**Kick-off: folding crop-spraying quadcopter, 50 litres**

Spraying contractors and larger farms want a battery quadcopter that rides in a pickup and that one person can run. We sell through dealers, who repair it with hand tools.

**Work**
- 50 litre tank, 55 kg payload, four centrifugal atomisers, at least 14 L/min in all.
- 40.5 kg with battery and empty tank.
- 0.13 h of hover on one charge, full and spraying, at no more than 14 kW.
- The pilot must see how much load is left.

**Battery**
- It takes the pack our dealers already stock: 66.6 V, 30 Ah, 13.5 kg, 280 x 152 x 310 mm, with a 28 mm wide rib standing 12 mm proud down each 152 mm side. It goes in from above.

**Handling**
- Folded, it fits 1,250 x 1,000 x 1,050 mm.
- One person folds and locks each arm without tools, with no more than 80 N at the hand. Folded arms stay put on farm tracks.
- It must not start with an arm unlocked.
- The tank comes out without tools for rinsing, yet stays in when it is thrown upward full at 3 g.
- Propeller blades break most often. They must be our own parts, replaced singly.

**Environment**
- IP56. It meets pesticide, dust and the washing hose daily.

**Business**
- 400 a year. This is a middle-priced machine: cost matters, but a lost day in the spraying season matters more to the buyer.
- We are a machining and assembly shop. Moulds are made outside and must stay simple enough to pay at this volume. We have no composite lay-up, and our moulder runs no carbon-filled plastics.

---

**Loads**

1. Take-off mass is 40.5 + 55 = 95.5 kg, so a rotor carries 234 N in hover. I size the structure for twice that, 470 N. The full tank with its pumps is about 59 kg, so 3 g upward is 1.74 kN.

**Enough lift from 2 kWh**

2. Two-bladed rotors of 1,330 mm. At 95.5 kg their ideal hover power is 937^1.5 / √(2 × 1.225 × 5.56) = 7.8 kW, or 11.6 kW at 67% overall efficiency. One-metre rotors would need 15.4 kW, plus 1.4 kW for spraying, and empty the pack in 0.12 h. They lose.

3. Direct-drive outrunners. I estimate 12.5 N m at 2,000 rpm in hover and 25 N m at 2,820 rpm; the motor gives 14 N m lasting and 35 N m peak. A small geared motor would put a gearbox in the spray. Two 6003 bearings stand 41 mm apart. The lower takes the thrust; the upper slides on a wave spring.

4. Blades in PA6-GF30, thick because the carbon-filled grade is not open to us. In one shot they would freeze with voids, so each is moulded over a 4.5 mm core of the same nylon. At top speed a blade pulls 0.247 kg × 0.26 m × (295 rad/s)² = 5.6 kN. That is 15 MPa on average across the eye (23.8 x 16 mm), with an estimated 54 MPa at the bore. The M8 bolt clamps a steel bush, so the blade stays free to fold.

**Arms longer than the frame**

5. The hinges on one side stand about 550 mm apart, but the arms are 752 and 710 mm long. On upright hinges they would collide. Hung straight down they would hit the ground, as the frame is 560 mm up. I lean all four hinge axes 12° forward and set each tube 7° off square to its hinge. The open arms lie within 2° of level; folded, the front ones rise 19° and the rear ones drop 19°, so the motors lie some 250 mm above and 240 mm below the frame's mid-height.

6. Bought carbon tubes, 50 x 46 mm. Where the tube leaves its socket it sees 470 N × 0.672 m = 316 N m, or 91 MPa. Aluminium of the same section would add 0.9 kg over four arms.

7. Each 7075 socket turns on a solid 10 mm pin. If the pin alone took the 353 N m at the joint, each bush would carry 7.1 kN, or 59 MPa. A disc spring under the pin's head presses two friction washers with about 8 kN: 8,000 × 0.3 × 8.55 mm × 2 = 41 N m, meant to hold a folded arm on the road.

8. An over-centre cam draws the joint shut with about 1.5 kN from eight disc springs. A loose bolt or wing nut could be forgotten or lost. The leaning hinge has a price: peak thrust tries to fold a front arm with about 49 N m from the lean, 18 from the motor's 3° twist and 25 from its reaction, 92 N m in all. Pressed by 0.7 mm, the springs would give 1.15 kN × 82 mm = 94 N m, almost no margin without friction. Pressed by 0.9 mm, they give 1.48 kN × 82 mm = 121 N m, a third above the load, and friction adds 41. A spring plunger locks the handle. Two sensors in series report the open arm and the shut handle.

**A frame that resists twist**

9. Two 70 x 30 mm rails and two 63 x 30 mm cross members, all closed 6061 extrusions. Flat plates would be simpler, but yaw would twist them. A rear arm puts 470 N × 0.645 m = 303 N m into its cross member, about 43 MPa. The fork's lower M8 screw then pulls about 5.3 kN, against some 16 kN at yield.

**A tank that is weighed, held and lifted out**

10. The tank hangs between the rails, its shoulders on four 50 kg load cells. It is rotomoulded in 3 mm HDPE; a blow mould would not pay at 400 a year. A ridged back and funnel floor stiffen it.

11. A strap would press on the cells with a force that drifts as HDPE creeps. Instead a 6 mm spring-loaded pin under each rail stands in a blind cup, with 2.5 mm free beneath it. At 3 g each pin sees 870 N × 13 mm = 11.3 N m, or 533 MPa, against about 1,200 at yield.

**Spray and ground**

12. One atomiser hangs under each motor, in the downwash. Throwing 4 L/min off a 78 mm disc at 15,000 rpm takes 0.067 kg/s × 1,571 × 0.039² = 0.16 N m; the motor gives 0.19. The stalk swings up to 94° either way on a friction pivot instead of breaking. Two pumps give 8 L/min each at 1.2 bar.

13. Two bent hoops of 32 mm tube form the landing gear, tied by crossbars. The front bar carries the radars.

**Current and water**

14. The battery slides on its ribs between flared guides, and its socket floats on rubber, so the guides take the knocks. A rear board splits the current and a front board makes 12 V and 5 V; each lies in a gasketed bay and is still to be coated. The long runs of leads and hoses lie inside the side rails and the arms' tubes. A loose three-turn coil in each tube gives about 90 mm of slack for folding.

**Making**

- Extruded, sawn, drilled: rails, cross members.
- Milled: forks, sockets, motor mounts, controller trays, hub parts, latch handles, guides. At 400 a year this beats casting tools, but costs mass.
- Turned: pins, shafts, motor rings, atomiser heads, sump.
- Moulded: blades, stalks, brackets, tees and discs in nylon; covers in ASA; pod covers in foam. They need draft and, but for the blades and the foam, thin, even walls.
- Laser-cut: leg plates, catches, brackets.
- Bought: motors, controllers, bearings, tubes, pumps, sensors, battery, radars.

**Assembly and service**

1. Join rails and cross members; bolt on the dowelled forks.
2. Add landing gear, radars, lower covers with boards, load cells, guides and tank locks.
3. Build the arms complete but for the blades, pin them in and set the latch springs.
4. Close the covers, lower the tank with its pins drawn back, and connect it.
5. Fit blades and battery.

For rinsing, four hose couplings and four plugs unscrew by hand, both pins draw back and the drained tank lifts out. A blade comes off with its hub plate, after two bolts.

**Check**

- 50 L: met; about 57 L to the brim.
- 55 kg payload: carried, but thrust reserve is about 1.9, not 2, at the true mass; the larger rotors and motors named below must restore it, and the structure be recalculated for at least 498 N.
- 40.5 kg: missed. I estimate 46.6 kg before cables; milled forks and pods and thick blades cost the difference. I see no cheap way to shed 6.1 kg, so I ask the buyer: is 46.6 kg acceptable, plus cables and the larger rotors and motors named below?
- 14 kW: at 101.6 kg, still without cables, about 12.7 + 1.4 = 14.1 kW, so missed on paper; to be tested. The rotors must grow to about 1,400 mm: 12.7 × 1,330 / 1,400 + 1.4 = 13.5 kW, which leaves some room for the cables, if the 67% holds. Hover then takes 12.5 × 101.6 / 95.5 × 1,400 / 1,330 = 14.0 N m, all that the motors give lasting, so they must be stronger too, and the folded blades' clearance has to be worked out again.
- 0.13 h: 2.0 kWh / 14.1 kW = 0.14 h to empty, so 0.13 h takes 92% of the charge; what the pack yields at 210 A is to be tested.
- 14 L/min: 16 by pump rating; hose losses use nearly all the pressure, to be tested.
- Load left: shown by the cells; accuracy to be tested.
- Battery: fits by the brief's sizes, with 0.2 mm play each side of the rib; its shoulders, catch slots and plug are assumed, and have to be measured on a stocked pack.
- Folded size: met, about 1,120 x 900 x 950 mm.
- 80 N: about 68 N at the latch and 66 N at the end of a rear arm, if friction is as assumed; to be tested.
- Folded arms on tracks: to be tested.
- No start unlocked: sensors fitted; the controller's interlock is to be tested.
- Tank at 3 g: the pins hold by calculation, but the tank's top may dent from about 2.6 g, so it must be ribbed or thickened, and the welds of the cups are to be tested.
- Tank out without tools: met.
- Own single blades: met as to making and replacing them; their strength is to be tested by a proof pull and a spin test, and their fatigue life by repeated run-ups.
- IP56: to be tested. The motors are open, so their windings must be potted and their bearings sealed; neither is specified yet.
- Pesticide: not shown; plastics and seals need a soak test.
- One person: at least 33 kg without its battery is too much to lift into a pickup alone; it needs a ramp or hoist.
- Repair: by hand tools, but for pressed bearings and glued tubes, which dealers must stock as finished motors and arms.
- Cost: not costed; parts and moulds have to be priced for 400 a year.

Known weak spots: the tank's flat sides bulge an estimated 7 to 9 mm and need ribs, as touching the frame would falsify the weight, the pump hoses hang to about 65 mm above the ground and must be led higher, and the motor branches have no fuses of their own.

Each motor branch needs a fuse on the rear board that clears a short but carries the peak current, as losing a motor brings the machine down. Its rating, its room between the terminals and its heat in the closed bay have to be worked out.

The model below still lacks these fuses, the changes to tank, hoses and motor sealing, the boards' coating, and the larger rotors with their motors. I hold back its release for them and for the buyer's answer on the mass.

design.py (build123d, millimetres) builds the pieces and their assembly, and ends with product, the parts list, where each made piece names the folder of its shop programs. Its other words: bodies: what moves as one, the first standing still; joins: how the copies of a body hold; joints: a tree, each at 0 in the pose drawn; stops: copies that meet at the end of a range; followers: pushed along until they touch; springs: their two ends; cables: drawn only; order: each copy with the way it comes from, and how far; show: about six seconds of the product at work; carries: the load of its use; yearly: how many are made in a year; spec: the ratings, loads, sizes and flows of such a product; drives: what moves each axis; tools: tool points with their payload; balances: it walks, flies, swims or balances. Part 1 of 5:

FILE: design.py
"""Folding crop-spraying quadcopter with a 50 litre tank and four centrifugal atomisers."""

import math
from functools import cache

from build123d import *


SIDES = (-1, 1)
CORNERS = [(-1, -1), (1, -1), (-1, 1), (1, 1)]
ARMS = ["front left", "front right", "rear left", "rear right"]
CLEAR = {3: 3.4, 4: 4.5, 5: 5.5, 6: 6.6, 8: 9}
PITCH = {3: 0.5, 4: 0.7, 5: 0.8, 6: 1, 8: 1.25, 12: 1.75}

# Frame: two rails and two cross members, all closed extrusions, which take the twist of a yaw command
FRAME_Z, RAIL_X = 560, 208
RAIL_H, RAIL_W, RAIL_T, RAIL_WEB, RAIL_INNER_WEB, RAIL_OVER, RAIL_OPEN = 70, 30, 3, 2, 1.5, 44, 92
RAIL_TOP, RAIL_FOOT, RAIL_MID = FRAME_Z + RAIL_H / 2, FRAME_Z - RAIL_H / 2, RAIL_X - RAIL_W / 2
STATION = {-1: -240, 1: 370}
CROSS_H, CROSS_W, CROSS_FLANGE, CROSS_WEB, CROSS_BOSS_D, CROSS_RIB, CROSS_THREAD = 63, 30, 2, 1.5, 11.5, 5, 24
CROSS_SCREWS_X, SOCKET_SCREWS_X, CROSS_TAP, PORT_X, PORT_D = (-120, 120), (-41, 41), 5, 150, 32
LOOM_HOLE_D, RAIL_KEYHOLE_D, HOSE_HOLE_Y = 25, 11, 156

# Arm hinges. All four axes lean forward, so the front arms fold up and the rear arms down
HINGE_LEAN, BORE_RISE = 12, 7
SWEEP = {-1: 45, 1: 35}
ARM_LENGTH = {-1: 752, 1: 710}
BUTT_X, PIVOT_V, PIN_D = 68, 39, 10
FORK_H, FORK_GAP, FORK_LUG_R, FORK_BACK, FORK_WALL, FORK_GUSSET = 74, 62.1, 12, 17, 4, 112
FORK_BOLTS, FORK_TAIL_BOLT, FORK_LOOM, FORK_DOWELS = [(0, -23), (0, 23)], (85, 0), (42, 0), [(0, 0), (100, 0)]
FORK_SEAT, FORK_FLOOR, FORK_PAD, FORK_RECESS, FORK_RECESS_END, FORK_WINDOW = 9, 4, (77, 9), 4, 44, 17
# A closed three-sided cell over the two screws ties the fork's cheeks together, so that the arm's moment goes into the cross member and twists no rail
FORK_CELL_SLOPE, FORK_CELL_TOP, FORK_CELL_END, FORK_CELL_WALL, FORK_KEYHOLE_D = 38, 44, 25, 4.6, 14  # the slanted wall lies on x + y = FORK_CELL_SLOPE
FOLD_STOP, FOLD_STOP_D, FOLD_STOP_HOLE = (-3.5, 16.3), 6, 5.98
DOWEL_L, DOWEL_PRESS, DOWEL_SLIP = 8, 4.98, 5.1  # ISO 2338, 5 m6
SENSOR_AT, LATCH_SENSOR_AT, SENSOR_H, SENSOR_LEAD_D = (-12, 8), (-3.5, -41), 8, 4
KNUCKLE_H, KNUCKLE_R, BUSH_D, BUSH_L, BUSH_PROUD, HINGE_WASHER_T = 60, 11, 12, 12, 0.8, 1
SLEEVE_D, SLEEVE_L, COLLAR_D, COLLAR_AT, SOCKET_FLANGE, SOCKET_RIB, TUBE_SEAT, TUBE_BOLT_AT = 56, 80, 54.4, 60, 16, 44, 8, 71
SOCKET_FILLET, COLLAR_FLAT, TUBE_BOLT_OFF = 5, 26.6, 2  # the cross bolt lies off the axis, so a tube that is rolled over can't be bolted
TUBE_D, TUBE_BORE, TUBE_SHORT, LOOM_WAY_D = 50, 46, 84, 42

# Arm latches. Eight disc springs, pressed 0.9, pull the cam on the lug with 1.48 kN, and with 1.65 kN over its dead centre.
LATCH_V, ANCHOR_U, ANCHOR_D, ANCHOR_H, ANCHOR_FLAT = -43, -10, 8, 24, 3
LUG_FROM, LUG_TO, LUG_V, LUG_H, LUG_LIP, SLIDE_PAD = 26, 38, -51, 36, (1.5, 4), (1.5, 8, 12)
CAM_R, CAM_THROW, CAM_PAST, CAM_H, CAM_PIN_D, CAM_PIN_FLAT, CAM_FLOAT, CAM_BUSH_L = 11, 3, 15, 30, 10, 3.5, 0.5, 10
LATCH_DISCS, LATCH_SPRING_FREE, LATCH_SPRING_L, LATCH_SPRING_SOLID = 8, 10.4, 9.5, 8  # DIN 6796 for M4
GRIP_H, GRIP_END, HANDLE_SLOT, LOCK_AT, LOCK_EAR_R, LOCK_EAR_Z, LOCK_STROKE = 42, (-60, -29), 9.4, (-39.5, 5.7), 6, 12, 6
HANDLE_FREE, HANDLE_OPEN, STUD_SWING = 120, 167.7, 30

# Pod, about the motor's axis at the height of the tube's axis
MOTOR_TWIST = 3
POD_BACK, POD_NOSE, POD_W, POD_WALL, CLAMP_END, CLAMP_GAP = -138, 52, 76, 2.2, -82, 1
PLATFORM_Z, PLATFORM_T, CLAMP_TOP, TRAY_Z, TRAY_FLOOR, TRAY_WALL, PAD_Z = 22, 3.5, 29, -30, 2, 2.5, -44
CLAMP_SCREWS = [(u, s * 32.5) for u in (-130, -92) for s in SIDES]
NOSE_SCREWS = [(46, s * 20) for s in SIDES]
MOTOR_SCREW_R, PILOT_D = 31, 42
BLOCK_U, BLOCK_SCREWS_V, POD_DOWEL_U = -112, (-12, 12), -128
FIN_PITCH, FIN_T, FIN_Z, FIN_PLACES = 7.65, 1.5, -42, (-6.35, -5.35, -2.5, -1.5, -0.5, 0.5, 1.5, 2.5)  # from the stalk's pivot, in pitches
DUCT_U, DUCT_HALF = (-28, 26), 41.5
COVER_SCREWS, COVER_SEAT, COVER_SPACER_D, COVER_SPACER_T = [(34, -9), (-57, -17)], 42, 5, 1
VENT_PORT, LIGHT_PORT, LIGHT_PORT_D, HOSE_PORT, HOSE_PORT_D = (-35, 0), (-79.5, 0), 4.5, (31, 0), 16
SEAT_END = CLAMP_END - 1  # the mount's seat for the tube stops short of the light's port
BASE_VENT_R, BASE_VENT_D = 57, 21
PHASE_PORT = (-BASE_VENT_R, 0)
COVER_TOP, COVER_PARTING = 25, 16
# the cover's outlines: height, nose, half width at the motor, at the waist and at the wings, inboard end
COVER_ROWS = [(COVER_TOP, 80, 79, 53, 53, -137), (COVER_PARTING, 84, 82, 56, 57, -140), (-2, 83.5, 73, 53, 55, -139), (-26, 81, 57, 48, 49, -126),
              (-48, 68, 35, 34, 34, -104)]

# Motor
BEARING_BORE, BEARING_D, BEARING_W, BEARING_Z = 17, 35, 10, (24, 65)  # ISO 15, size 6003
BEARING_SEAT, BEARING_SLIDE, PRELOAD_H = 34.98, 35.01, 1.5  # the lower one is pressed in (N7) and takes the thrust; the upper slides (H7) on a wave spring
STATOR_D, STATOR_BORE, STATOR_Z, STATOR_H, SLOTS, POLES = 130, 86, 45, 25, 36, 42
BASE_D, RING_D, YOKE_D, CAP_D = 142, 145, 140, 150
RING_Z, CAP_Z, MOTOR_TOP, CAP_PLATE, CAP_SPIGOT = 39, 78, 88, 2, 6
CAP_HOLES, CAP_HOLE_D = [(a * 4, b * 52) for a, b in CORNERS], 4
RING_GROOVES, RING_GROOVE_PITCH, RING_NOTCHES, RING_NOTCH_W, RING_NOTCH_H = 8, 3.6, 12, 4, 4.5
HUB_PILOT_D, HUB_PLATE_HOLE = 12, 8.4
HUB_SCREWS = [(a * 13, b * 9.5) for a, b in CORNERS]

# Propeller
BLADE_BOLT_X, ROOT_R, ROOT_H, BLADE_BUSH_D, BLADE_WASHER, BLADE_WASHER_D, BLADE_PLAY = 42, 18, 16, 12, 1, 34, 0.5
SADDLE_L, SADDLE_W, SADDLE_H, SADDLE_FLOOR, SADDLE_POCKET, SEAT_Z = 118, 34, 14, 6, 10, 108
BLADE_Z = SEAT_Z + BLADE_WASHER + ROOT_H / 2
HUB_PLATE_Z, HUB_PLATE_T = BLADE_Z + ROOT_H / 2 + BLADE_WASHER + BLADE_PLAY, 6
TRIM_Z = MOTOR_TOP + 10  # a screw in each side of the saddle takes the washers that balance the rotor
ROTOR_ANGLE, BLADE_FOLD = [93, 99, 63, 69], 91.8
BLADE_ANGLE = [0, 0, -3, 3, 22, -5, 0, 0]
ROOT_END, NECK_END = 18, 76  # between them the root's block runs out into the aerofoil, centred on the bolt
BLADE_SHANK = [(ROOT_END, ROOT_R, -ROOT_R, 0, ROOT_H, 0), (29, 18.4, -19.5, 3, 14, 0), (43, 19.5, -26, 11, 12, 0), (60, 21, -37, 19, 10.6, 0),
               (NECK_END, 23, -45, 23, 9.8, 0.3), (92, 25, -50, 24, 9.3, 1)]
BLADE_SPAN = [BLADE_SHANK[-1], (135, 29, -54, 21.5, 8.8, 3), (185, 30, -54, 18.5, 8.4, 6), (240, 29, -52, 16, 8, 9), (295, 26.5, -48, 14, 7.6, 11),
              (350, 24, -43, 12.5, 7, 13), (410, 22, -37, 11, 6.2, 14), (470, 20, -31, 10, 5.3, 14.5), (530, 19, -24, 9, 4.3, 14.5), (590, 18, -17, 8, 3.2, 13.5)]
BLADE_TIP = [BLADE_SPAN[-1], (608, 16, -14, 8, 2.5, 13), (623, 7, -13, 8, 1.8, 12)]
TRAILING_EDGE, CAMBER, THICKEST_AT = 0.9, 0.05, 0.2

# Atomiser, about the stalk's pivot
STALK_U, STALK_Z, STALK_SWING, STALK_PARKED = -13, -90, 94.5, 80
BRACKET_L, BRACKET_W, BRACKET_T, CHEEK_R, CHEEK_T, CHEEK_FLARE, FRICTION_T = 76, 44, 4, 20, 10, 6, 1
BRACKET_SCREWS = [(a * 30, b * 16) for a, b in CORNERS]
ESC_SCREWS = [(STALK_U + a * 2 * FIN_PITCH, b * 19) for a, b in CORNERS]  # between the fins
LUG_R, LUG_T, LUG_L, STALK_END, STALK_BORE = 17, 11, 46, -186, 42
HEAD_SCREW_Z, HEAD_FLOOR, HEAD_END, INLET_Z, INLET_SEAT, FEED_Y, SPIN_SCREWS_X = -179, -236, -255, -243, 19.8, 10, (-9.5, 9.5)
DISC_D, DISC_Z, DISC_VANES, HOSE_Y = 80, -260, 24, 33

# Landing gear
LEG_D, LEG_WALL, LEG_BEND_R, LEG_SPLAY, LEG_RAKE, LEG_TOP_X = 32, 1.2, 96, 9, 31, 186
LEG_PLATE_T, LEG_SCREWS_Y, LEG_SLEEVE_D, LEG_SLEEVE_L, LEG_SHORT, LEG_BOLT_AT = 8, (-30, 30), 36, 105, 14, 60
FOOT_L, FOOT_PAD, HUMP_ANGLE, HUMP_RAMP = 100, 4, 40, 64  # the raised middle of the skid
BAR_D, BAR_WALL, TEE_AT, TEE_LEG, TEE_BAR, TEE_WALL, TEE_GAP, TEE_BOSS, BAR_SHORT, BAR_BOLT_AT = 25, 1.2, 283, 32, 62, 3, 1, 19, 19, 50
RADAR_W, RADAR_H, RADAR_T, RADAR_RISE, SADDLE_X, SADDLE_BOLTS_Z, SHEET_T = 94, 100, 26, 16, 36, (-18, 18), 2
RADAR_FOOT, TERRAIN_SCREWS_X = -44, (-25, 25)

# Tank
TANK_WALL, TANK_R, TANK_Z, TANK_TOP, TANK_FLOOR, TANK_PARTING, TANK_BACK = 3, 10, 612, 780, 200, 640, 168
TANK_BROW, TANK_RIDGE, SUMP_LAND, BELLY_DRAFT = -153, 18, 42, 0.5
DIMPLE_AT, DIMPLE_R, DIMPLE_DEPTH = (86, 668), 20, 0.6
SHOULDER_HALF, TANK_CORNER = 218, [(171, -80), (106, -138)]
TANK_MID_Y = (TANK_CORNER[1][1] + TANK_BACK) / 2
FILLER_AT, FILLER_LEAN, FILLER_HOLE, FILLER_THREAD, FILLER_PITCH, NECK_H = (122, 62, 785), 4, 89, 132, 4, 21
SUMP_Y, SUMP_Z, SUMP_D, SUMP_H, SUMP_FLAT, SUMP_BORE, SUMP_HOLE, PUMP_Z = 80, 170, 70, 61, 31, 30, 40, -27
PUMP_NUT_T, PUMP_BACKED = 7, 1.5  # a pump is backed off by up to a turn until its outlet points aft, and then locked by its nut
METER_SCREWS_Z, METER_FLANGE = (-12, -38), 4
CELLS_Y, CELL_SCREWS_Y, CELL_LEAD_Y, CELL_LEAD_D = (-44, 118), (-22, 22), 34, 6
GUIDE_T, GUIDE_SCREWS_Y, GUIDE_GAP = 10, (-104, -80), 3.5  # the guides lie under the rails, 90 below the load cells
GUIDE_WINDOW, GUIDE_WINDOW_D = (-15, -100), 18
TANK_KEY_Y, TANK_KEY_H = -110, 45  # two posts, on which the shoulders of a tank that is turned round come to stand
# An index plunger under each rail, midway between the load cells, locks the tank in. Its pin stands in a blind cup of the tank's side, clear of it
# all round, so that the cells alone carry the tank; the cup meets the pin once the tank has risen by TANK_LIFT
TANK_LOCK_Y, TANK_LOCK_D, TANK_LOCK_L, TANK_LOCK_FLANGE, TANK_LOCK_SCREWS_Y = sum(CELLS_Y) / 2, 9, 41, 4, (-11, 11)
TANK_PIN_D, TANK_PIN_STEM_D, TANK_PIN_STROKE, TANK_PIN_GUIDED, TANK_LIFT = 6, 3, 18, 12, 2.5
CUP_HOLE, CUP_BORE, CUP_DEPTH, CUP_FLANGE_D, CUP_FLANGE_T = 25, 20, 20, 37, 2
CUP_Z = RAIL_FOOT - (TANK_LOCK_D + TANK_PIN_D) / 2 - TANK_LIFT + CUP_BORE / 2

# Battery
BATTERY_Y, BATTERY_W, BATTERY_L, BATTERY_Z, BATTERY_TOP, BATTERY_RIB, RIB_H = 273, 280, 152, 375, 685, 28, 12
SLOT_PLAY, SLOT_FLARE, FLARE_ANGLE = 0.2, 7, 30
MOUNT_D, MOUNT_T = 7, 2  # the socket floats on two rubber mounts, so that the guides carry the battery
BATTERY_SCREWS_Y, SOCKET_H, BATTERY_LEDGE = (-26, 26), 30, 19
CATCH_AT, CATCH_T, CATCH_NOSE, CATCH_GRIP, CATCH_OPEN = (-38, 27), 4, 21, 42, 76.5

# Covers, with heights above the floor. Each board lies in a closed bay, behind a bulkhead and under a gasket; a tongue holds the bay to its cross member
SEAM_Z, COVER_WALL, COVER_FLOOR, COVER_DRAFT, WAIST_HALF, TONGUE_HALF, SKIRT_Z = 582, 2, 512, 1.5, 160, 132, 598
NOSE_PLAN, NOSE_BACK = [(206, -296), (164, -371), (92, -420)], -160
TAIL_PLAN, TAIL_FRONT = [(174, 456), (140, 491), (92, 501)], 356
BULKHEAD, BULKHEAD_DRAFT, SHUT_OFF = {-1: STATION[-1] - RAIL_OVER - 1, 1: STATION[1] + CROSS_W / 2 + 5}, 0.6, 3
LIP_H, LIP_PLAY, FOAM_W, FOAM_H, FOAM_SQUEEZE = 2, 0.2, 3, 3, 1  # the lip presses the gasket by a third
LEAD_SEAL_HALF, LEAD_SEAL_TOP, LEAD_SEAL_T, LEAD_SEAL_OVER, LEAD_ROWS_Z = (39, 36), 616, 5, 1.5, (601, 608)
LEAD_SEAL_Y = BULKHEAD[1] + COVER_WALL + LEAD_SEAL_T / 2
ANTENNA_AT, ANTENNA_TOP = (170, -240), 650
CAMERA_Y, CAMERA_Z, CAMERA_W, RECESS_W, RECESS_TOP, RECESS_BACK, CAMERA_SCREWS_X = -404, 534, 100, 112, 562, -382, (-30, 30)
CAMERA_PORT, CAMERA_PORT_D = (0, RECESS_BACK - 4.5), 8
NOSE_POSTS = [(s * x, y) for x, y in ((126, -356), (122, -184)) for s in SIDES]
TAIL_POSTS = [(s * x, y) for x, y in ((160, 432), (118, 474)) for s in SIDES]
CROWN_SCREW, PRY_SLOT_X, BREATHERS, BREATHER_D = (0, -406), (-118, -102), (128, 556), 2.5
COVER_DRAINS_X, COVER_DRAIN_D, TAIL_BREATHER = (-80, 80), 4, (0, 460)
DECK_T, DECK_SCREWS_Y = 1.5, (-18.5, 18.5)
BOARD_Z = 524  # both boards
HUB_BOARD_Y, HUB_BOARD, HUB_BOARD_HOLES = -330, (170, 76, 1.6), [(x, s * 32) for x in (-79, 0, 79) for s in SIDES]
POWER_BOARD_Y, POWER_BOARD, POWER_BOARD_HOLES = 437, (200, 84, 2), [(x, s * 36.5) for x in (-66, 0, 66) for s in SIDES]
MOTOR_TERMINALS = {(a, b, pole): (a * 88, b * 16 + pole * 8) for a, b in CORNERS for pole in SIDES}  # pole -1 is the plus
BATTERY_TERMINALS = [(s * (12 + 14 * k), -24) for s in SIDES for k in range(4)]
AUX_PLUGS_X, AUX_PLUG_Y = (-48, -24, 14, 30, 48), 34  # left pump, trunk, battery's data, second feed, right pump
HUB_PLUGS_X, HUB_PLUG_Y, PULSE_PLUG, FEED_PLUG = (-65, -49, -33, -16, 16, 33, 49, 65), 30, (0, 21), (34, 21)


def sin(degrees):
    return math.sin(math.radians(degrees))


def cos(degrees):
    return math.cos(math.radians(degrees))


def tan(degrees):
    return math.tan(math.radians(degrees))


def facing(at, way):
    """A place on a face, with z along the way that the face looks."""
    return Plane(at, z_dir=way).location


def each(places, *inner):
    """Every inner place, in each of the places."""
    return [place * p for place in places for p in inner]


def spot(place, x=0, y=0, z=0):
    return [round(v, 3) for v in (place * Pos(x, y, z)).position]


def way(place, x, y, z):
    return [round(v, 5) for v in ((place * Pos(x, y, z)).position - place.position).normalized()]


# Where each arm's parts lie, from the frame outward
FLIP = {(1, -1): Rot(0, 0, 0), (-1, -1): Rot(0, 180, 0), (1, 1): Rot(180, 0, 0), (-1, 1): Rot(0, 0, 180)}
HAND = [sx * sy for sx, sy in CORNERS]
FORK = [Pos(sx * RAIL_X, STATION[sy], FRAME_Z) * Rot(HINGE_LEAN, 0, 0) * FLIP[sx, sy] for sx, sy in CORNERS]


def butt_in_fork(end):
    return Pos(BUTT_X, 0, 0) * Rot(0, 0, -SWEEP[end])


def bore_in_socket(side):
    return Rot(0, -side * BORE_RISE, 0)


def pod_on(tube, length, hand):
    along = Plane(tube).x_dir
    return Plane(tube.position + along * length, along, Vector(0, 0, 1) - along * along.Z).location * Rot(hand * MOTOR_TWIST, 0, 0)


CAM_U = LUG_TO + CAM_R + CAM_THROW * cos(CAM_PAST)
BUTT = [fork * butt_in_fork(sy) for fork, (sx, sy) in zip(FORK, CORNERS)]
UPRIGHT = [Rot(90 + 90 * hand, 0, 0) for hand in HAND]
PIVOT = [butt * Pos(0, PIVOT_V, 0) * up for butt, up in zip(BUTT, UPRIGHT)]
ANCHOR = [butt * Pos(ANCHOR_U, LATCH_V, 0) for butt in BUTT]
CAM = [butt * Pos(CAM_U, LATCH_V, 0) for butt in BUTT]
LOCK = [cam * Pos(*LOCK_AT, 0) * up for cam, up in zip(CAM, UPRIGHT)]
TUBE = [butt * bore_in_socket(sx) for butt, (sx, sy) in zip(BUTT, CORNERS)]
POD = [pod_on(tube, ARM_LENGTH[sy], sx * sy) for tube, (sx, sy) in zip(TUBE, CORNERS)]
ROTOR = [pod * Rot(0, 0, angle) for pod, angle in zip(POD, ROTOR_ANGLE)]
BLADE = [ROTOR[i // 2] * Rot(0, 0, 180 * i) * Pos(BLADE_BOLT_X, 0, BLADE_Z) * Rot(0, 0, angle) for i, angle in enumerate(BLADE_ANGLE)]
BRACKET = [pod * Pos(STALK_U, 0, STALK_Z) * Rot(0, 0, 90 - 90 * hand) for pod, hand in zip(POD, HAND)]
STALK = [bracket * Pos(0, -FRICTION_T, 0) for bracket in BRACKET]

# Each hoop lies in its own XZ plane, with the tops of its legs on x
MID_Y, HOOP_HALF, LEG_TOP_Z = (STATION[1] + STATION[-1]) / 2, (STATION[1] - STATION[-1]) / 2, RAIL_FOOT - LEG_PLATE_T
HOOP_DROP = (LEG_TOP_Z - LEG_D / 2 - FOOT_PAD) / cos(LEG_SPLAY)
LEG_L = (HOOP_DROP - LEG_BEND_R * (1 + sin(LEG_RAKE))) / cos(LEG_RAKE)
SKID_HALF = HOOP_HALF + LEG_L * sin(LEG_RAKE) - LEG_BEND_R * cos(LEG_RAKE)
HUMP_HALF = SKID_HALF - FOOT_L - 2 * LEG_BEND_R * sin(HUMP_ANGLE) - HUMP_RAMP * cos(HUMP_ANGLE)
HOOP = {sx: Pos(sx * LEG_TOP_X, MID_Y, LEG_TOP_Z) * Rot(0, -sx * LEG_SPLAY, 0) * Rot(0, 0, 90) for sx in SIDES}
LEG = [HOOP[sx] * Pos(sy * HOOP_HALF, 0, 0) * Rot(0, -sy * LEG_RAKE, 0) * Rot(0, 0, 90 - 90 * sy) for sx, sy in CORNERS]
LEG_TILT = math.degrees(math.acos(cos(LEG_RAKE) * cos(LEG_SPLAY)))
TEE_LEAN = math.degrees(math.asin(cos(LEG_RAKE) * sin(LEG_SPLAY)))
# A tee has x along its crossbar, y up its leg and z through its bolts
TEE = [Plane(spot(leg, 0, 0, -TEE_AT), (-sx, 0, 0), Vector(-sx, 0, 0).cross(Plane(leg).z_dir)).location for leg, (sx, sy) in zip(LEG, CORNERS)]
BAR_HALF = TEE[1].position.X - BAR_SHORT
BAR = {-1: TEE[0] * Pos(BAR_HALF + BAR_SHORT, 0, 0), 1: TEE[2] * Pos(BAR_HALF + BAR_SHORT, 0, 0)}
RADAR = Pos(BAR[-1].position)
FILLER, SUMP = Pos(FILLER_AT) * Rot(0, FILLER_LEAN, 0), Pos(0, SUMP_Y, SUMP_Z)
PUMP_PORT = [SUMP * Pos(0, 0, PUMP_Z) * Rot(0, 90 - 90 * s, 0) * Pos(SUMP_FLAT, 0, 0) for s in SIDES]
PUMP = each(PUMP_PORT, Pos(PUMP_NUT_T + PUMP_BACKED, 0, 0))
CROSS = {sy: Pos(0, STATION[sy], FRAME_Z) for sy in SIDES}
DECK = Pos(0, STATION[-1], RAIL_TOP)
CAMERA = Pos(0, CAMERA_Y, CAMERA_Z)
CELL = [Pos(s * RAIL_MID, y, RAIL_TOP) for y in CELLS_Y for s in SIDES]
TANK_GUIDE = [Pos(0, TANK_MID_Y, RAIL_FOOT - GUIDE_T / 2) * FLIP[sx, sy] * Pos(RAIL_MID, -TANK_MID_Y, 0) for sx, sy in CORNERS]
TANK_LOCK = [Pos(s * RAIL_MID, TANK_LOCK_Y, RAIL_FOOT) * Rot(0, 0, 90 - 90 * s) for s in SIDES]
TANK_PIN = each(TANK_LOCK, Pos(-RAIL_W / 2, 0, -TANK_LOCK_D / 2) * Rot(0, 90, 0))
CUP = [Pos(s * TANK_CORNER[0][0], TANK_LOCK_Y, TANK_Z) * Rot(0, s * (90 + BELLY_DRAFT), 0) * Pos(s * (TANK_Z - CUP_Z), 0, 0) for s in SIDES]
BATTERY_GUIDE = [Pos(s * RAIL_MID, BATTERY_Y, RAIL_TOP) * Rot(0, 0, 90 - 90 * s) for s in SIDES]
LOWER_GUIDE = each(BATTERY_GUIDE, Pos(0, 0, -RAIL_H - GUIDE_T))
CATCH = each(BATTERY_GUIDE, Pos(*CATCH_AT, GUIDE_T))
BATTERY_SOCKET = Pos(0, STATION[1], FRAME_Z + CROSS_H / 2 + MOUNT_T)


def drilled(d, depth, point=False):
    """The room of a hole from z = 0 down, with the drill's point if it is blind."""
    hole = Solid.make_cylinder(d / 2, depth, Plane((0, 0, -depth)))
    return hole.fuse(Solid.make_cone(d / 2, 0, 0.3 * d, Plane((0, 0, -depth), z_dir=(0, 0, -1)))) if point else hole


def tapped(d, depth):
    """The room of a blind thread from z = 0 down, over its core hole."""
    return drilled(d, depth).fuse(drilled(d - PITCH[d], depth + 3 * PITCH[d], point=True))


def rod(d, start, end, d_end=None):
    """A cylinder or cone between two points."""
    span = Vector(end) - Vector(start)
    plane = Plane(start, z_dir=span)
    return Solid.make_cone(d / 2, d_end / 2, span.length, plane) if d_end else Solid.make_cylinder(d / 2, span.length, plane)


def brick(x, y, z):
    """A block between two values each of x, y and z."""
    return Solid.make_box(abs(x[1] - x[0]), abs(y[1] - y[0]), abs(z[1] - z[0]), Plane((min(x), min(y), min(z))))


def outline(points):
    """A face through points (x, y); a third value rounds that corner."""
    with BuildSketch() as sketch:
        turn = sum(a[0] * b[1] - b[0] * a[1] for a, b in zip(points, [*points[1:], points[0]]))
        Polygon(*[p[:2] for p in (points if turn > 0 else points[::-1])], align=None)
        for x, y, r in (p for p in points if len(p) > 2):
            fillet(sketch.vertices().sort_by_distance((x, y, 0))[0], r)
    return sketch.sketch


def spline(points):
    return Edge.make_spline(points, parameters=list(range(len(points))))


def prism(face, plane, start, end, taper=0):
    """The face, laid on the plane, from start to end along the plane's normal."""
    with BuildPart() as part:
        extrude(plane.offset(start) * face, abs(end - start), dir=plane.z_dir * (end - start), taper=taper)
    return part.part


def turned(profile):
    """A body of revolution about z through points (radius, z)."""
    with BuildPart() as part:
        revolve(Plane.XZ * outline(profile), Axis.Z)
    return part.part


def ring_section(d, bore, z0, z1):
    return [(bore / 2, z0), (d / 2, z0), (d / 2, z1), (bore / 2, z1)]


def sleeve(d, bore, z0, z1):
    return turned(ring_section(d, bore, z0, z1))


def faceted(facets, inside, inset=0.0, mirrored=True):
    """A convex block round the point inside; each facet is the plane through three points, moved in by inset."""
    facets = facets + [[(-x, y, z) for x, y, z in facet] for facet in facets] * mirrored
    planes = {}
    for a, b, c in ([Vector(p) for p in facet] for facet in facets):
        normal = (b - a).cross(c - a).normalized()
        normal *= math.copysign(1, normal.dot(a - Vector(inside)))
        planes[tuple(round(v, 6) + 0 for v in (*normal, normal.dot(a)))] = Plane(a - normal * inset, z_dir=normal)
    with BuildPart() as block:
        with Locations(inside):
            Box(1200, 1200, 1200)
        for plane in planes.values():
            split(bisect_by=plane, keep=Keep.BOTTOM)
    return block.part


def wall(a, b, z, lean):
    """The facet through a and b at height z, which leans toward the left of a to b by so many degrees going up."""
    across = Vector(a[1] - b[1], b[0] - a[0], 0).normalized() * 100 * tan(lean)
    return [(*a, z), (*b, z), (a[0] + across.X, a[1] + across.Y, z + 100)]


def slope(a, b):
    """The facet through (y, z) a and b that runs along x."""
    return [(0, *a), (0, *b), (1, *a)]


def flank(a, b):
    """The facet through (x, z) a and b that runs along y."""
    return [(a[0], 0, a[1]), (b[0], 0, b[1]), (a[0], 1, a[1])]


def level(z):
    return slope((0, z), (1, z))


# Frame and hinges


def rail_web_holes():
    """Diameter, y and z of the holes for the forks' screws and dowels, and for the looms."""
    pattern = [(CLEAR[8], *p) for p in FORK_BOLTS] + [(DOWEL_SLIP, *p) for p in FORK_DOWELS] + [(CLEAR[6], *FORK_TAIL_BOLT), (LOOM_HOLE_D, *FORK_LOOM)]
    return [(d, *spot(Pos(0, -MID_Y, -FRAME_Z) * fork, 0, y, z)[1:]) for fork in FORK[1::2] for d, y, z in pattern]


def rail_flange_holes():
    """Diameter, y along the rail and upper face of each hole in the flanges; those of 3 and 4 are tapped."""
    top, foot, battery = RAIL_H / 2, RAIL_T - RAIL_H / 2, [BATTERY_Y + y for y in BATTERY_SCREWS_Y]
    cells, guides = [c + y for c in CELLS_Y for y in CELL_SCREWS_Y], [*GUIDE_SCREWS_Y] + [2 * TANK_MID_Y - y for y in GUIDE_SCREWS_Y]
    legs, leads = [STATION[sy] + y for sy in SIDES for y in LEG_SCREWS_Y], [y + s * CELL_LEAD_Y for y, s in zip(CELLS_Y, (1, -1))]
    rows = [(4, cells + battery + [TANK_KEY_Y], top), (3, [STATION[-1] + y for y in DECK_SCREWS_Y], top), (CELL_LEAD_D, leads, top), (RAIL_KEYHOLE_D, legs, top),
            (CLEAR[6], legs, foot), (4, guides + battery + [TANK_LOCK_Y + y for y in TANK_LOCK_SCREWS_Y], foot), (DOWEL_SLIP, [TANK_LOCK_Y], foot)]
    return [(d, y - MID_Y, z) for d, ys, z in rows for y in ys]


def make_rail(side):
    half, inner, clear = HOOP_HALF + RAIL_OVER, -side * RAIL_W, RAIL_H / 2 - RAIL_T
    with BuildPart() as rail:
        add(brick((0, inner), (-half, half), (-RAIL_H / 2, RAIL_H / 2)))
        add(brick((-side * RAIL_WEB, inner + side * RAIL_INNER_WEB), (-half, half), (-clear, clear)), mode=Mode.SUBTRACT)
        # behind each fork the inner web is cut away, for the cross member and the looms
        for s in SIDES:
            near = s * (HOOP_HALF - RAIL_OPEN)
            add(prism(outline([(near, -clear, 8.2), (s * half, -clear), (s * half, clear), (near, clear, 8.2)]), Plane.YZ, inner, inner / 2), mode=Mode.SUBTRACT)
        add(rod(LOOM_HOLE_D, (inner, HOSE_HOLE_Y - MID_Y, 0), (inner / 2, HOSE_HOLE_Y - MID_Y, 0)), mode=Mode.SUBTRACT)
        add([rod(d, (0, y, z), (-side * RAIL_WEB, y, z)) for d, y, z in rail_web_holes()], mode=Mode.SUBTRACT)
        add([Pos(inner / 2, y, z) * drilled(d, RAIL_T) for d, y, z in rail_flange_holes()], mode=Mode.SUBTRACT)
    return rail.part


def make_left_rail():
    return make_rail(-1)


def make_right_rail():
    return make_rail(1)


CROSS_HALF = RAIL_X - RAIL_WEB
SCREW_PORTS = [tuple(spot(Rot(HINGE_LEAN, 0, 0), 0, *p)[1:]) for p in FORK_BOLTS]


def make_cross_member():
    clear = CROSS_H / 2 - CROSS_FLANGE
    with BuildPart() as member:
        with BuildSketch(Plane.YZ):
            Rectangle(CROSS_W, CROSS_H)
            Rectangle(CROSS_W - 2 * CROSS_WEB, 2 * clear, mode=Mode.SUBTRACT)
            # two screw ports take the forks' screws; each hangs on a rib, which the small screws go into
            for s, (y, z) in zip(SIDES, SCREW_PORTS):
                add(outline([(-s * CROSS_RIB / 2, s * clear), (s * CROSS_RIB / 2, s * clear), (s * CROSS_RIB / 2, z + s), (-s * CROSS_RIB / 2, z + s)]))
            with Locations(SCREW_PORTS):
                Circle(CROSS_BOSS_D / 2)
                Circle(3.4, mode=Mode.SUBTRACT)
        extrude(amount=CROSS_HALF, both=True)
        for s in SIDES:
            add(rod(PORT_D, (s * PORT_X, -CROSS_W, 0), (s * PORT_X, CROSS_W, 0)), mode=Mode.SUBTRACT)
            with Locations([facing((s * CROSS_HALF, y, z), (s, 0, 0)) for y, z in SCREW_PORTS]):
                add(drilled(8, CROSS_THREAD), mode=Mode.SUBTRACT)
            with Locations([facing((x, 0, s * CROSS_H / 2), (0, 0, s)) for x in CROSS_SCREWS_X + SOCKET_SCREWS_X]):
                add(tapped(3, CROSS_TAP), mode=Mode.SUBTRACT)
    return member.part


def fork_stop(end):
    x, y, _ = spot(butt_in_fork(end), 0, PIVOT_V)
    return x + FOLD_STOP[0], y + FOLD_STOP[1]


def sensor_lead_hole(end, s):
    """Where the latch sensor's lead passes the fork's back wall. A fork serves both sides, turned over, so it has a hole on each side of its ledge."""
    return spot(butt_in_fork(end), LATCH_SENSOR_AT[0] - 10, LATCH_SENSOR_AT[1] - 1)[0], -FORK_BACK, s * (ANCHOR_H + SENSOR_H) / 2


FORK_SLANT_ENDS = [(2 * y - FORK_CELL_SLOPE) * cos(45) for y in (FORK_WALL - FORK_BACK + 0.1, FORK_CELL_SLOPE - FORK_FLOOR - 0.1)]


def fork_cell():
    """The hollow of the cell, right through both cheeks."""
    slant, back = FORK_CELL_SLOPE - FORK_CELL_WALL / cos(45), FORK_WALL - FORK_BACK
    return outline([(FORK_SEAT, back, 4.2), (slant - back, back, 4.2), (FORK_SEAT, slant - FORK_SEAT, 4.2)])


def make_fork(end):
    butt = butt_in_fork(end)
    at = lambda u, v: tuple(spot(butt, u, v)[:2])
    (px, py), (sx, sy), r, back = at(0, PIVOT_V), fork_stop(end), FORK_LUG_R, FORK_WALL - FORK_BACK
    wall_end, slant, top, reach = at(0, -FORK_BACK / cos(SWEEP[end])), FORK_CELL_SLOPE, FORK_CELL_TOP, FORK_CELL_END
    with BuildPart() as fork:
        add(prism(outline([(0, -FORK_BACK), (*wall_end, 2), (*at(0, PIVOT_V - 22), 12), (px + r, py - 14, r), (px + r, sy + 6.5, 17), (sx - 52, sy + 8, 60),
                           (7, FORK_GUSSET, 3), (0, FORK_GUSSET)]), Plane.XY, -FORK_H / 2, FORK_H / 2))
        add(prism(outline([(0, -FORK_BACK), (*at(-20, LUG_V), 10.5), (*at(0, LUG_V), 2), at(0, -FORK_BACK + 4), (20, 0)]), Plane.XY, -ANCHOR_H / 2, ANCHOR_H / 2))
        # the gap for the knuckle and the loom, down to the cell's tip, beside it and on its slanted wall; a pad takes the tail screw
        for plane, ends, floor in ((Plane.YZ, (back, 150), top), (Plane.YZ, (reach, 150), FORK_FLOOR), (Plane.YZ.rotated((0, 0, 45)), FORK_SLANT_ENDS, slant * cos(45))):
            add(prism(outline([(ends[i], z * FORK_GAP / 2, 10.5) for i, z in ((0, -1), (1, -1), (1, 1), (0, 1))]), plane, floor, 130), mode=Mode.SUBTRACT)
        add(brick((0, FORK_SEAT), (FORK_PAD[0], FORK_GUSSET - 4), (-FORK_PAD[1], FORK_PAD[1])))
        add(prism(fork_cell(), Plane.XY, -FORK_H / 2, FORK_H / 2), mode=Mode.SUBTRACT)
        for s in SIDES:
            add(prism(outline([(5, reach + 3, 4.5), (slant - reach + 1, reach + 3), (FORK_RECESS_END, slant + 4 - FORK_RECESS_END, 4.5), (FORK_RECESS_END, sy - 4, 4.5),
                               (sx - 60, sy + 9, 30), (5, FORK_GUSSET - 14, 4.5)]), Plane.XY, s * FORK_H / 2, s * (FORK_H / 2 - FORK_RECESS)), mode=Mode.SUBTRACT)
        for d, (x, y) in ((PIN_D, (px, py)), (FOLD_STOP_HOLE, (sx, sy)), (ANCHOR_D, at(ANCHOR_U, LATCH_V)), (CLEAR[3], at(*SENSOR_AT))):
            add(rod(d, (x, y, -FORK_H), (x, y, FORK_H)), mode=Mode.SUBTRACT)
        holes = [(6, FORK_TAIL_BOLT), (LOOM_HOLE_D + 7, FORK_LOOM)] + [(CLEAR[8], p) for p in FORK_BOLTS] + [(DOWEL_PRESS, p) for p in FORK_DOWELS]
        add([rod(d, (0, y, z), (FORK_SEAT, y, z)) for d, (y, z) in holes], mode=Mode.SUBTRACT)
        add([rod(FORK_KEYHOLE_D, (2 * FORK_SEAT, y, z), (top, y, z)) for y, z in FORK_BOLTS], mode=Mode.SUBTRACT)
        add(rod(3, (*at(*LATCH_SENSOR_AT), -ANCHOR_H / 2), (*at(*LATCH_SENSOR_AT), ANCHOR_H / 2)), mode=Mode.SUBTRACT)
        with Locations([facing(sensor_lead_hole(end, s), (0, -1, 0)) for s in SIDES]):
            add(drilled(SENSOR_LEAD_D, FORK_WALL + 1), mode=Mode.SUBTRACT)
        # the window in which the latch stud swings
        with BuildSketch(Plane(butt * Plane.YZ.location).offset(-FORK_WINDOW)):
            with Locations((LATCH_V - 4.8, 0)):
                SlotOverall(20, 7.6)
        extrude(amount=FORK_WINDOW + 1, mode=Mode.SUBTRACT)
    return fork.part


def make_front_fork():
    return make_fork(-1)


def make_rear_fork():
    return make_fork(1)


def sleeve_section():
    """The sleeve, with the rib that the latch's lug is cut from."""
    with BuildSketch() as section:
        Circle(SLEEVE_D / 2)
        with Locations((-40, 0)):
            Rectangle(40, LUG_H)
        fillet(section.vertices().filter_by(lambda v: -30 < v.X < -10), 8.4)
    return section.sketch


def make_socket(side):
    bore, half = Plane(bore_in_socket(side) * Plane.YZ.location), KNUCKLE_H / 2
    tangent = (KNUCKLE_R * cos(45), PIVOT_V + KNUCKLE_R * sin(45))
    with BuildPart() as socket:
        # the sleeve stands on the flange with a fillet, which runs out over the flange's edges
        with BuildSketch(bore.offset(SOCKET_FLANGE)):
            Circle(100)
        extrude(amount=-40)
        add(prism(sleeve_section(), bore, SOCKET_FLANGE, SOCKET_RIB))
        fillet(socket.faces().filter_by(bore).sort_by(Axis(bore.origin, bore.z_dir))[1].inner_wires()[0].edges(), SOCKET_FILLET)
        with BuildSketch(Plane.XY.offset(-half)) as plan:
            add(outline([(0, -80), (60, -80), (60, tangent[1] - 60 + tangent[0]), tangent, (0, PIVOT_V)]))
            with Locations((0, PIVOT_V)):
                Circle(KNUCKLE_R)
            fillet(plan.vertices().sort_by_distance((0, PIVOT_V - KNUCKLE_R, 0))[0], 5.2)
        extrude(amount=KNUCKLE_H, mode=Mode.INTERSECT)
        with BuildSketch(bore.offset(SOCKET_FLANGE)):
            Circle(SLEEVE_D / 2)
        extrude(amount=COLLAR_AT - SOCKET_FLANGE)
        with BuildSketch(bore.offset(COLLAR_AT)):
            Circle(COLLAR_D / 2)
            Rectangle(2 * COLLAR_FLAT, COLLAR_D, mode=Mode.INTERSECT)
        extrude(amount=SLEEVE_L - COLLAR_AT)
        # the lug ends in a lip, so that the closed cam can't slide off it
        seat = LUG_TO - SLIDE_PAD[0]
        lug = [(LUG_FROM, -half, 4.2), (LUG_FROM, LUG_V), (LUG_TO + LUG_LIP[0], LUG_V), (seat, LUG_V + LUG_LIP[1], 4.2), (seat, -half, 4.2)]
        add(prism(outline([(-20, -half), *lug, (70, -half), (70, -80), (-20, -80)]), Plane.XY, -45, 45), mode=Mode.SUBTRACT)
        # the seat of the tube, the way for the loom, the slot for the stud, and the holes for pin and cross bolt
        add(rod(TUBE_D + 0.2, bore.origin + bore.z_dir * TUBE_SEAT, bore.origin + bore.z_dir * SLEEVE_L), mode=Mode.SUBTRACT)
        add(rod(LOOM_WAY_D, (-1, 0, 0), (TUBE_SEAT + 4, 0, 0)), mode=Mode.SUBTRACT)
        add(brick((LUG_FROM - 6, LUG_TO + 6), (LATCH_V + 3.2, -80), (-3.8, 3.8)), mode=Mode.SUBTRACT)
        add(rod(BUSH_D, (0, PIVOT_V, -half), (0, PIVOT_V, half)), mode=Mode.SUBTRACT)
        add(bore_in_socket(side) * rod(CLEAR[5], (TUBE_BOLT_AT, -half, TUBE_BOLT_OFF), (TUBE_BOLT_AT, half, TUBE_BOLT_OFF)), mode=Mode.SUBTRACT)
    return socket.part


def make_left_socket():
    return make_socket(-1)


def make_right_socket():
    return make_socket(1)


# The ring keeps the loom off the edges of socket and tube
LOOM_RING_PROFILE = [(19, 0), (20.4, 0), (LOOM_WAY_D / 2 + 0.04, 0.6), (LOOM_WAY_D / 2 + 0.04, 9.4), (20.4, 10), (19, 10), (18, 9), (18, 1)]


def make_loom_ring():
    with BuildPart() as ring:
        add(turned(LOOM_RING_PROFILE))
    return ring.part

# The pin is solid and its thread lies outside the fork. Its shank is short, so that the nut and the disc spring under its head draw the cheeks
# onto the friction washers: 8 kN give 40 N m, which hold a folded arm on the road. The nut is thin, because a parked blade passes under it
HINGE_PIN_D, HINGE_PIN_AF, HINGE_PIN_HEAD, HINGE_SPRING_H = PIN_D - 0.03, 14, 3.5, 2.9
HINGE_PIN_SHOULDER, HINGE_PIN_RELIEF, HINGE_PIN_END, HINGE_PIN_TOP = 1.8 - FORK_H / 2, 1.5, -5 - FORK_H / 2, FORK_H / 2 + HINGE_SPRING_H


def hinge_pin_profile(to_grind=0.0):
    r, top, shoulder, corner = HINGE_PIN_D / 2, HINGE_PIN_TOP, HINGE_PIN_SHOULDER, HINGE_PIN_AF / 2 / cos(30) + 0.1
    stud = [(0, HINGE_PIN_END), (3.2, HINGE_PIN_END), (4, HINGE_PIN_END + 0.8), (4, shoulder - HINGE_PIN_RELIEF), (3.1, shoulder - HINGE_PIN_RELIEF), (3.1, shoulder)]
    head = [(corner, top), (corner, top + HINGE_PIN_HEAD - 0.8), (corner - 1.4, top + HINGE_PIN_HEAD), (0, top + HINGE_PIN_HEAD)]
    return stud + [(r - 0.5, shoulder), (r + to_grind, shoulder + 0.5 + to_grind), (r + to_grind, top)] + head


def make_hinge_pin():
    with BuildPart() as pin:
        with BuildSketch(Plane.XY.offset(HINGE_PIN_END)):
            RegularPolygon(HINGE_PIN_AF / 2, 6, major_radius=False)
        extrude(amount=HINGE_PIN_TOP + HINGE_PIN_HEAD - HINGE_PIN_END)
        add(turned(hinge_pin_profile()), mode=Mode.INTERSECT)
    return pin.part


BARREL_PLAY = 0.06


def barrel_profile(d, length, to_grind=0.0):
    r, z = (d - BARREL_PLAY) / 2, length / 2
    return [(0, -z), (r - 0.5, -z), (r + to_grind, 0.5 + to_grind - z), (r + to_grind, z - 0.5 - to_grind), (r - 0.5, z), (0, z)]


def make_anchor_pin():
    with BuildPart() as pin:
        add(turned(barrel_profile(ANCHOR_D, ANCHOR_H)))
        add(brick((ANCHOR_FLAT, ANCHOR_D), (-ANCHOR_D, ANCHOR_D), (-4, 4)), mode=Mode.SUBTRACT)
        add(rod(5, (-ANCHOR_D, 0, 0), (ANCHOR_D, 0, 0)), mode=Mode.SUBTRACT)
    return pin.part


def make_cam_pin():
    with BuildPart() as pin:
        add(turned(barrel_profile(CAM_PIN_D, CAM_H)))
        add([brick((s * CAM_PIN_FLAT, s * CAM_PIN_D), (-CAM_PIN_D, CAM_PIN_D), (-HANDLE_SLOT / 2, HANDLE_SLOT / 2)) for s in SIDES], mode=Mode.SUBTRACT)
        add(rod(CAM_PIN_HOLE, (-CAM_PIN_D, 0, 0), (CAM_PIN_D, 0, 0)), mode=Mode.SUBTRACT)
    return pin.part


# The stud is screwed home on the anchor pin's flat with thread lock; the latch screw sets the springs
CAM_PIN_HOLE, STUD_AF, STUD_RELIEF, STUD_TAP = 4.1, 6, 1.2, 11
STUD_L, STUD_THREAD = CAM_U - ANCHOR_U - CAM_PIN_FLAT - CAM_FLOAT, (-4, ANCHOR_FLAT - STUD_RELIEF)


def stud_profile():
    (start, end), corner = STUD_THREAD, STUD_AF / 2 / cos(30) + 0.1
    return [(0, start), (1.9, start), (2.5, start + 0.6), (2.5, end), (1.9, end), (1.9, end + STUD_RELIEF), (corner, end + STUD_RELIEF), (corner, STUD_L), (0, STUD_L)]


def make_latch_stud():
    with BuildPart() as stud:
        with BuildSketch(Plane.XY.offset(STUD_THREAD[0])):
            RegularPolygon(STUD_AF / 2, 6, major_radius=False)
        extrude(amount=STUD_L - STUD_THREAD[0])
        add(turned(stud_profile()), mode=Mode.INTERSECT)
        with Locations((0, 0, STUD_L)):
            add(tapped(4, STUD_TAP), mode=Mode.SUBTRACT)
    return stud.part


HANDLE_INNER, HANDLE_NECK, HANDLE_SLOT_END, HANDLE_KNEE = LUG_V - LATCH_V - 0.05, -14, -17, -37


def make_latch_handle():
    inner, slot, (x, y), r, (tip_u, tip_v) = HANDLE_INNER, HANDLE_SLOT / 2, LOCK_AT, LOCK_EAR_R, GRIP_END
    flare = lambda u: inner + (tip_v - inner) * (u - HANDLE_KNEE) / (tip_u - HANDLE_KNEE)
    with BuildPart() as handle:
        # the grip's end flares out, which leaves 20 behind it for the fingers
        with BuildSketch():
            with Locations((-CAM_THROW * cos(CAM_PAST), CAM_THROW * sin(CAM_PAST))):
                Circle(CAM_R)
            add(outline([(7.5, -3), (4, -13.5, 6), (-38, -13.5, 20), (tip_u + 2.3, tip_v - 2.6, 1.5), (tip_u, tip_v, 1.5), (HANDLE_KNEE, inner, 16), (HANDLE_NECK, inner),
                         (HANDLE_NECK, -5.6)]))
            with Locations((HANDLE_NECK, -6.2)):
                Circle(3.2, mode=Mode.SUBTRACT)  # clears the lip of the lug
        extrude(amount=GRIP_H / 2, both=True)
        side = [(12, CAM_H / 2), (-10, CAM_H / 2, 20), (-30, GRIP_H / 2, 30), (tip_u, GRIP_H / 2, 6)]
        add(prism(outline(side + [(u, -z, *rest) for u, z, *rest in side[::-1]]), Plane.XZ, -20, 40), mode=Mode.INTERSECT)
        # two ears reach past the stud; the safety lock goes into the upper one, and the latch sensor sees one of them
        with BuildSketch():
            add(outline([(x + r + 5, inner), (x + r, inner, 3.2), (x + r, y), (x - r, y), (x - r, flare(x - r), 3.2), (-50, flare(-50)), (-49, flare(-49) - 2),
                         (x + r + 5, -9)]))
            with Locations(LOCK_AT):
                Circle(r)
        extrude(amount=LOCK_EAR_Z, both=True)
        add(brick((-60, 20), (inner, 20), (-slot, slot)), mode=Mode.SUBTRACT)
        add(prism(outline([(HANDLE_SLOT_END, -slot, 3.2), (20, -slot), (20, slot), (HANDLE_SLOT_END, slot, 3.2)]), Plane.XZ, 0, 20), mode=Mode.SUBTRACT)
        Cylinder(BUSH_D / 2, GRIP_H, mode=Mode.SUBTRACT)
        with Locations(LOCK_AT):
            Cylinder(4, GRIP_H, mode=Mode.SUBTRACT)
    return handle.part


# Pod and motor


def pod_plan(inset=0.0, back=POD_BACK, nose=POD_NOSE, r=12):
    half = POD_W / 2 - inset
    return outline([(back, -half, r if inset else 3), (nose, -half, r), (nose, half, r), (back, half, r if inset else 3)])


def pod_room(wall):
    """The hollow, with a bay between the screws of the nose."""
    side = [(CLAMP_END + 2, POD_W / 2 - wall, 6.2), (POD_NOSE - 11, POD_W / 2 - wall, 6.2), (POD_NOSE - 11, 13, 1.5), (POD_NOSE - 3, 13, 6.2)]
    return outline(side + [(u, -v, r) for u, v, r in side[::-1]])


def make_motor_mount():
    half = POD_W / 2
    with BuildPart() as mount:
        add(prism(pod_plan(), Plane.XY, 0, CLAMP_TOP))
        add(brick((CLAMP_END + 6, POD_NOSE), (-half, half), (PLATFORM_Z, CLAMP_TOP)), mode=Mode.SUBTRACT)
        for s in SIDES:
            add(prism(outline([(s * 18, CLAMP_TOP), (s * 24, 17, 9), (s * half, 15.5), (s * half, CLAMP_TOP)]), Plane.YZ, POD_BACK, CLAMP_END), mode=Mode.SUBTRACT)
            add(prism(outline([(-124, s * 50), (-124, s * 28, 6.2), (-98, s * 28, 6.2), (-98, s * 50)]), Plane.XY, 0, CLAMP_TOP), mode=Mode.SUBTRACT)
        add(prism(pod_room(POD_WALL), Plane.XY, 0, PLATFORM_Z - PLATFORM_T), mode=Mode.SUBTRACT)
        add([rod(TUBE_D, (POD_BACK, 0, 0), (SEAT_END, 0, 0)), rod(TUBE_BORE - 10, (POD_BACK, 0, 0), (CLAMP_END + 3, 0, 0))], mode=Mode.SUBTRACT)
        with Locations((0, 0, PLATFORM_Z)):
            add(drilled(PILOT_D + 0.1, 4), mode=Mode.SUBTRACT)
            with Locations(VENT_PORT):
                add(drilled(16, 4), mode=Mode.SUBTRACT)
            with Locations(PHASE_PORT):
                add(drilled(BASE_VENT_D, 4), mode=Mode.SUBTRACT)
            with PolarLocations(MOTOR_SCREW_R, 4, 45):
                add(drilled(CLEAR[5], 4), mode=Mode.SUBTRACT)
        with Locations([facing((u, v, 0), (0, 0, -1)) for u, v in CLAMP_SCREWS + NOSE_SCREWS]):
            add(tapped(5, 11), mode=Mode.SUBTRACT)
        with Locations([(BLOCK_U, v, CLAMP_TOP) for v in BLOCK_SCREWS_V]):
            add(drilled(4, 8), mode=Mode.SUBTRACT)
        # a dowel sets the motor's twist, and keeps the pod on its tube while the tray is off
        with Locations((POD_DOWEL_U, 0, CLAMP_TOP)):
            add(drilled(DOWEL_PRESS, 8), mode=Mode.SUBTRACT)
        with Locations((*LIGHT_PORT, CLAMP_TOP)):
            add(drilled(LIGHT_PORT_D, 13), mode=Mode.SUBTRACT)
    return mount.part


EAR_Z, RING_L = -8, 47


def make_controller_tray():
    half, ring = POD_W / 2, TUBE_D / 2 + 3
    with BuildPart() as tray:
        add(prism(pod_plan(), Plane.XY, TRAY_Z, 0))
        add(brick((POD_BACK, CLAMP_END + 22), (-half, half), (-CLAMP_GAP, 0)), mode=Mode.SUBTRACT)
        # a half ring with two ears grips the tube
        for s in SIDES:
            add(prism(outline([(POD_BACK, s * (ring - 0.5)), (CLAMP_END, s * (ring - 0.5), 8.2), (CLAMP_END, s * POD_W), (POD_BACK, s * POD_W)]), Plane.XY, TRAY_Z,
                      EAR_Z), mode=Mode.SUBTRACT)
        with BuildSketch(Plane.YZ.offset(POD_BACK)):
            with Locations((0, -13)):
                Rectangle(POD_W, 40, align=(Align.CENTER, Align.MAX))
            add(outline([(s * v, z) for s in SIDES for v, z in ((ring - 0.5, -13), (12, -ring))[::-s]]), mode=Mode.SUBTRACT)
        extrude(amount=RING_L, mode=Mode.SUBTRACT)
        add([rod(TUBE_D, (POD_BACK, 0, 0), (CLAMP_END, 0, 0)), rod(TUBE_BORE - 10, (POD_BACK, 0, 0), (CLAMP_END + 3, 0, 0))], mode=Mode.SUBTRACT)
        add(prism(pod_room(TRAY_WALL), Plane.XY, TRAY_Z + TRAY_FLOOR, 0), mode=Mode.SUBTRACT)
        # two ribs carry the stalk's bracket
        with BuildSketch(Plane.XY.offset(PAD_Z)):
            with Locations([(STALK_U + x, 0) for x, y in BRACKET_SCREWS[:2]]):
                SlotCenterToCenter(2 * BRACKET_SCREWS[2][1], 8, 90)
        extrude(amount=TRAY_Z - PAD_Z)
        # fins under the speed controller stand in the rotor's wash
        with BuildSketch(Plane.XY.offset(FIN_Z)):
            with Locations([(STALK_U + place * FIN_PITCH, 0) for place in FIN_PLACES]):
                Rectangle(FIN_T, POD_W)
        extrude(amount=TRAY_Z - FIN_Z)
        with Locations([facing((STALK_U + x, y, PAD_Z), (0, 0, -1)) for x, y in BRACKET_SCREWS]):
            add(tapped(3, 8), mode=Mode.SUBTRACT)
        with Locations(CLAMP_SCREWS + NOSE_SCREWS):
            add(drilled(CLEAR[5], -TRAY_Z), mode=Mode.SUBTRACT)
        with Locations([(u, v, EAR_Z) for u, v in NOSE_SCREWS]):
            add(drilled(9, -TRAY_Z), mode=Mode.SUBTRACT)
        with Locations((*HOSE_PORT, TRAY_Z + TRAY_FLOOR)):
            add(drilled(HOSE_PORT_D, TRAY_FLOOR), mode=Mode.SUBTRACT)
        with Locations([(u, v, TRAY_Z + TRAY_FLOOR) for u, v in ESC_SCREWS]):
            add(drilled(CLEAR[3], TRAY_FLOOR), mode=Mode.SUBTRACT)
        add([rod(3, (u, -half, z), (u, half, z)) for u, z in COVER_SCREWS], mode=Mode.SUBTRACT)
    return tray.part


def cover_outline(z, nose, belly, waist, wing, back):
    side = [(back, wing), (back + 22, wing), (-76, waist), (-44, 0.7 * belly + 0.22 * waist), (0, belly), (0.58 * nose, 0.82 * belly), (0.9 * nose, 0.45 * belly)]
    points = [(u, -v, z) for u, v in side] + [(nose, 0, z)] + [(u, v, z) for u, v in side[::-1]]
    return Wire([spline([Vector(p) for p in points]), Edge.make_line(points[-1], points[0])])


@cache
def cover_skin():
    """The pod cover's outside, with its chin and the hollow between chin and belly."""
    with BuildPart() as skin:
        add(Solid.make_loft([cover_outline(*row) for row in COVER_ROWS], ruled=True))
        add(prism(outline([(-84, -50), (-62, -36, 20), (40, -36, 20), (56, -50)]), Plane.XZ, -90, 90), mode=Mode.SUBTRACT)
    return skin.part


def cover_side_cores(side):
    """The vent slot, the sunk panel on the wing and the screws' pockets of one side."""
    slot = prism(outline([(-20, -4, 2.4), (28, -4, 2.4), (28, 1, 2.4), (-20, 1, 2.4)]), Plane.XZ, -side * 30, -side * 100, taper=-0.6)
    panel = prism(outline([(-128, 0, 2), (-96, 0, 2), (-96, 12, 2), (-128, 12, 2)]), Plane.XZ, -side * 53, -side * 100, taper=-0.6)
    return [slot, panel] + [rod(COVER_SPACER_D, (u, side * 30, z), (u, side * COVER_SEAT, z)).fuse(rod(8, (u, side * COVER_SEAT, z), (u, side * 100, z), 10))
                            for u, z in COVER_SCREWS]


def cover_nose_core():
    return prism(outline([(-2.5, -20, 2.4), (2.5, -20, 2.4), (2.5, -4, 2.4), (-2.5, -4, 2.4)]), Plane.YZ, 45, 110, taper=-0.6)


def cover_hollow():
    """The room for the pod, the motor's base, the clamp and the fins, with a duct from each vent slot down to the fins and up to the motor."""
    with BuildPart() as hollow:
        add(prism(pod_plan(-0.2, POD_BACK - 20, POD_NOSE + 0.2), Plane.XY, TRAY_Z - 0.2, COVER_TOP + 1, taper=-1))
        add([rod(BASE_D + 2, (0, 0, PLATFORM_Z - 1), (0, 0, COVER_TOP + 1), BASE_D + 3), rod(112, (0, 0, 8), (0, 0, PLATFORM_Z - 1), 132)])
        add(prism(outline([(-150, 10), (-92, 10, 8), (-76, COVER_TOP + 1), (-150, COVER_TOP + 1)]), Plane.XZ, -90, 90))
        side = [(STALK_U - 52, POD_W / 2 + 0.2, 2), (DUCT_U[1], POD_W / 2 + 0.2, 2), (DUCT_U[1], 25), (HOSE_PORT[0] + 12, 25, 12)]
        add(prism(outline(side + [(u, -v, *r) for u, v, *r in side[::-1]]), Plane.XY, -52, TRAY_Z, taper=-0.6))
        add(prism(outline([(DUCT_U[a], s * DUCT_HALF, 3) for a, s in ((0, -1), (1, -1), (1, 1), (0, 1))]), Plane.XY, -38, COVER_TOP + 1, taper=-3))
    return hollow.part


def make_pod_cover():
    with BuildPart() as cover:
        add(cover_skin())
        add(cover_hollow(), mode=Mode.SUBTRACT)
        add([*cover_side_cores(-1), *cover_side_cores(1), cover_nose_core()], mode=Mode.SUBTRACT)
    return cover.part


BLOCK_L, BLOCK_W, BLOCK_H, BLOCK_WALL = 128, 46, 26, 2.5


def block_dish(grow=0.0):
    return prism(outline([(a * (9 + grow), b * (30 + grow), 8 + grow) for a, b in ((-1, -1), (1, -1), (1, 1), (-1, 1))]), Plane.XY, BLOCK_WALL if not grow else 0,
                 BLOCK_H, taper=-10)


def block_body(inset=0.0):
    facets = [wall((BLOCK_W / 2, 0), (BLOCK_W / 2, 1), 0, 3), level(BLOCK_H), level(-2 * inset), flank((BLOCK_W / 2 - 1, BLOCK_H - 4), (BLOCK_W / 2 - 5, BLOCK_H))]
    for s in SIDES:
        facets += [slope((s * BLOCK_L / 2, 0), (s * (BLOCK_L / 2 - 1.5), BLOCK_H)), slope((s * (BLOCK_L / 2 - 1), BLOCK_H - 5), (s * (BLOCK_L / 2 - 7), BLOCK_H))]
        facets += [wall((BLOCK_W / 2, s * (BLOCK_L / 2 - 6)), (BLOCK_W / 2 - 6, s * BLOCK_L / 2), 0, 3 * s)]
    return faceted(facets, (0, 0, 10), inset)
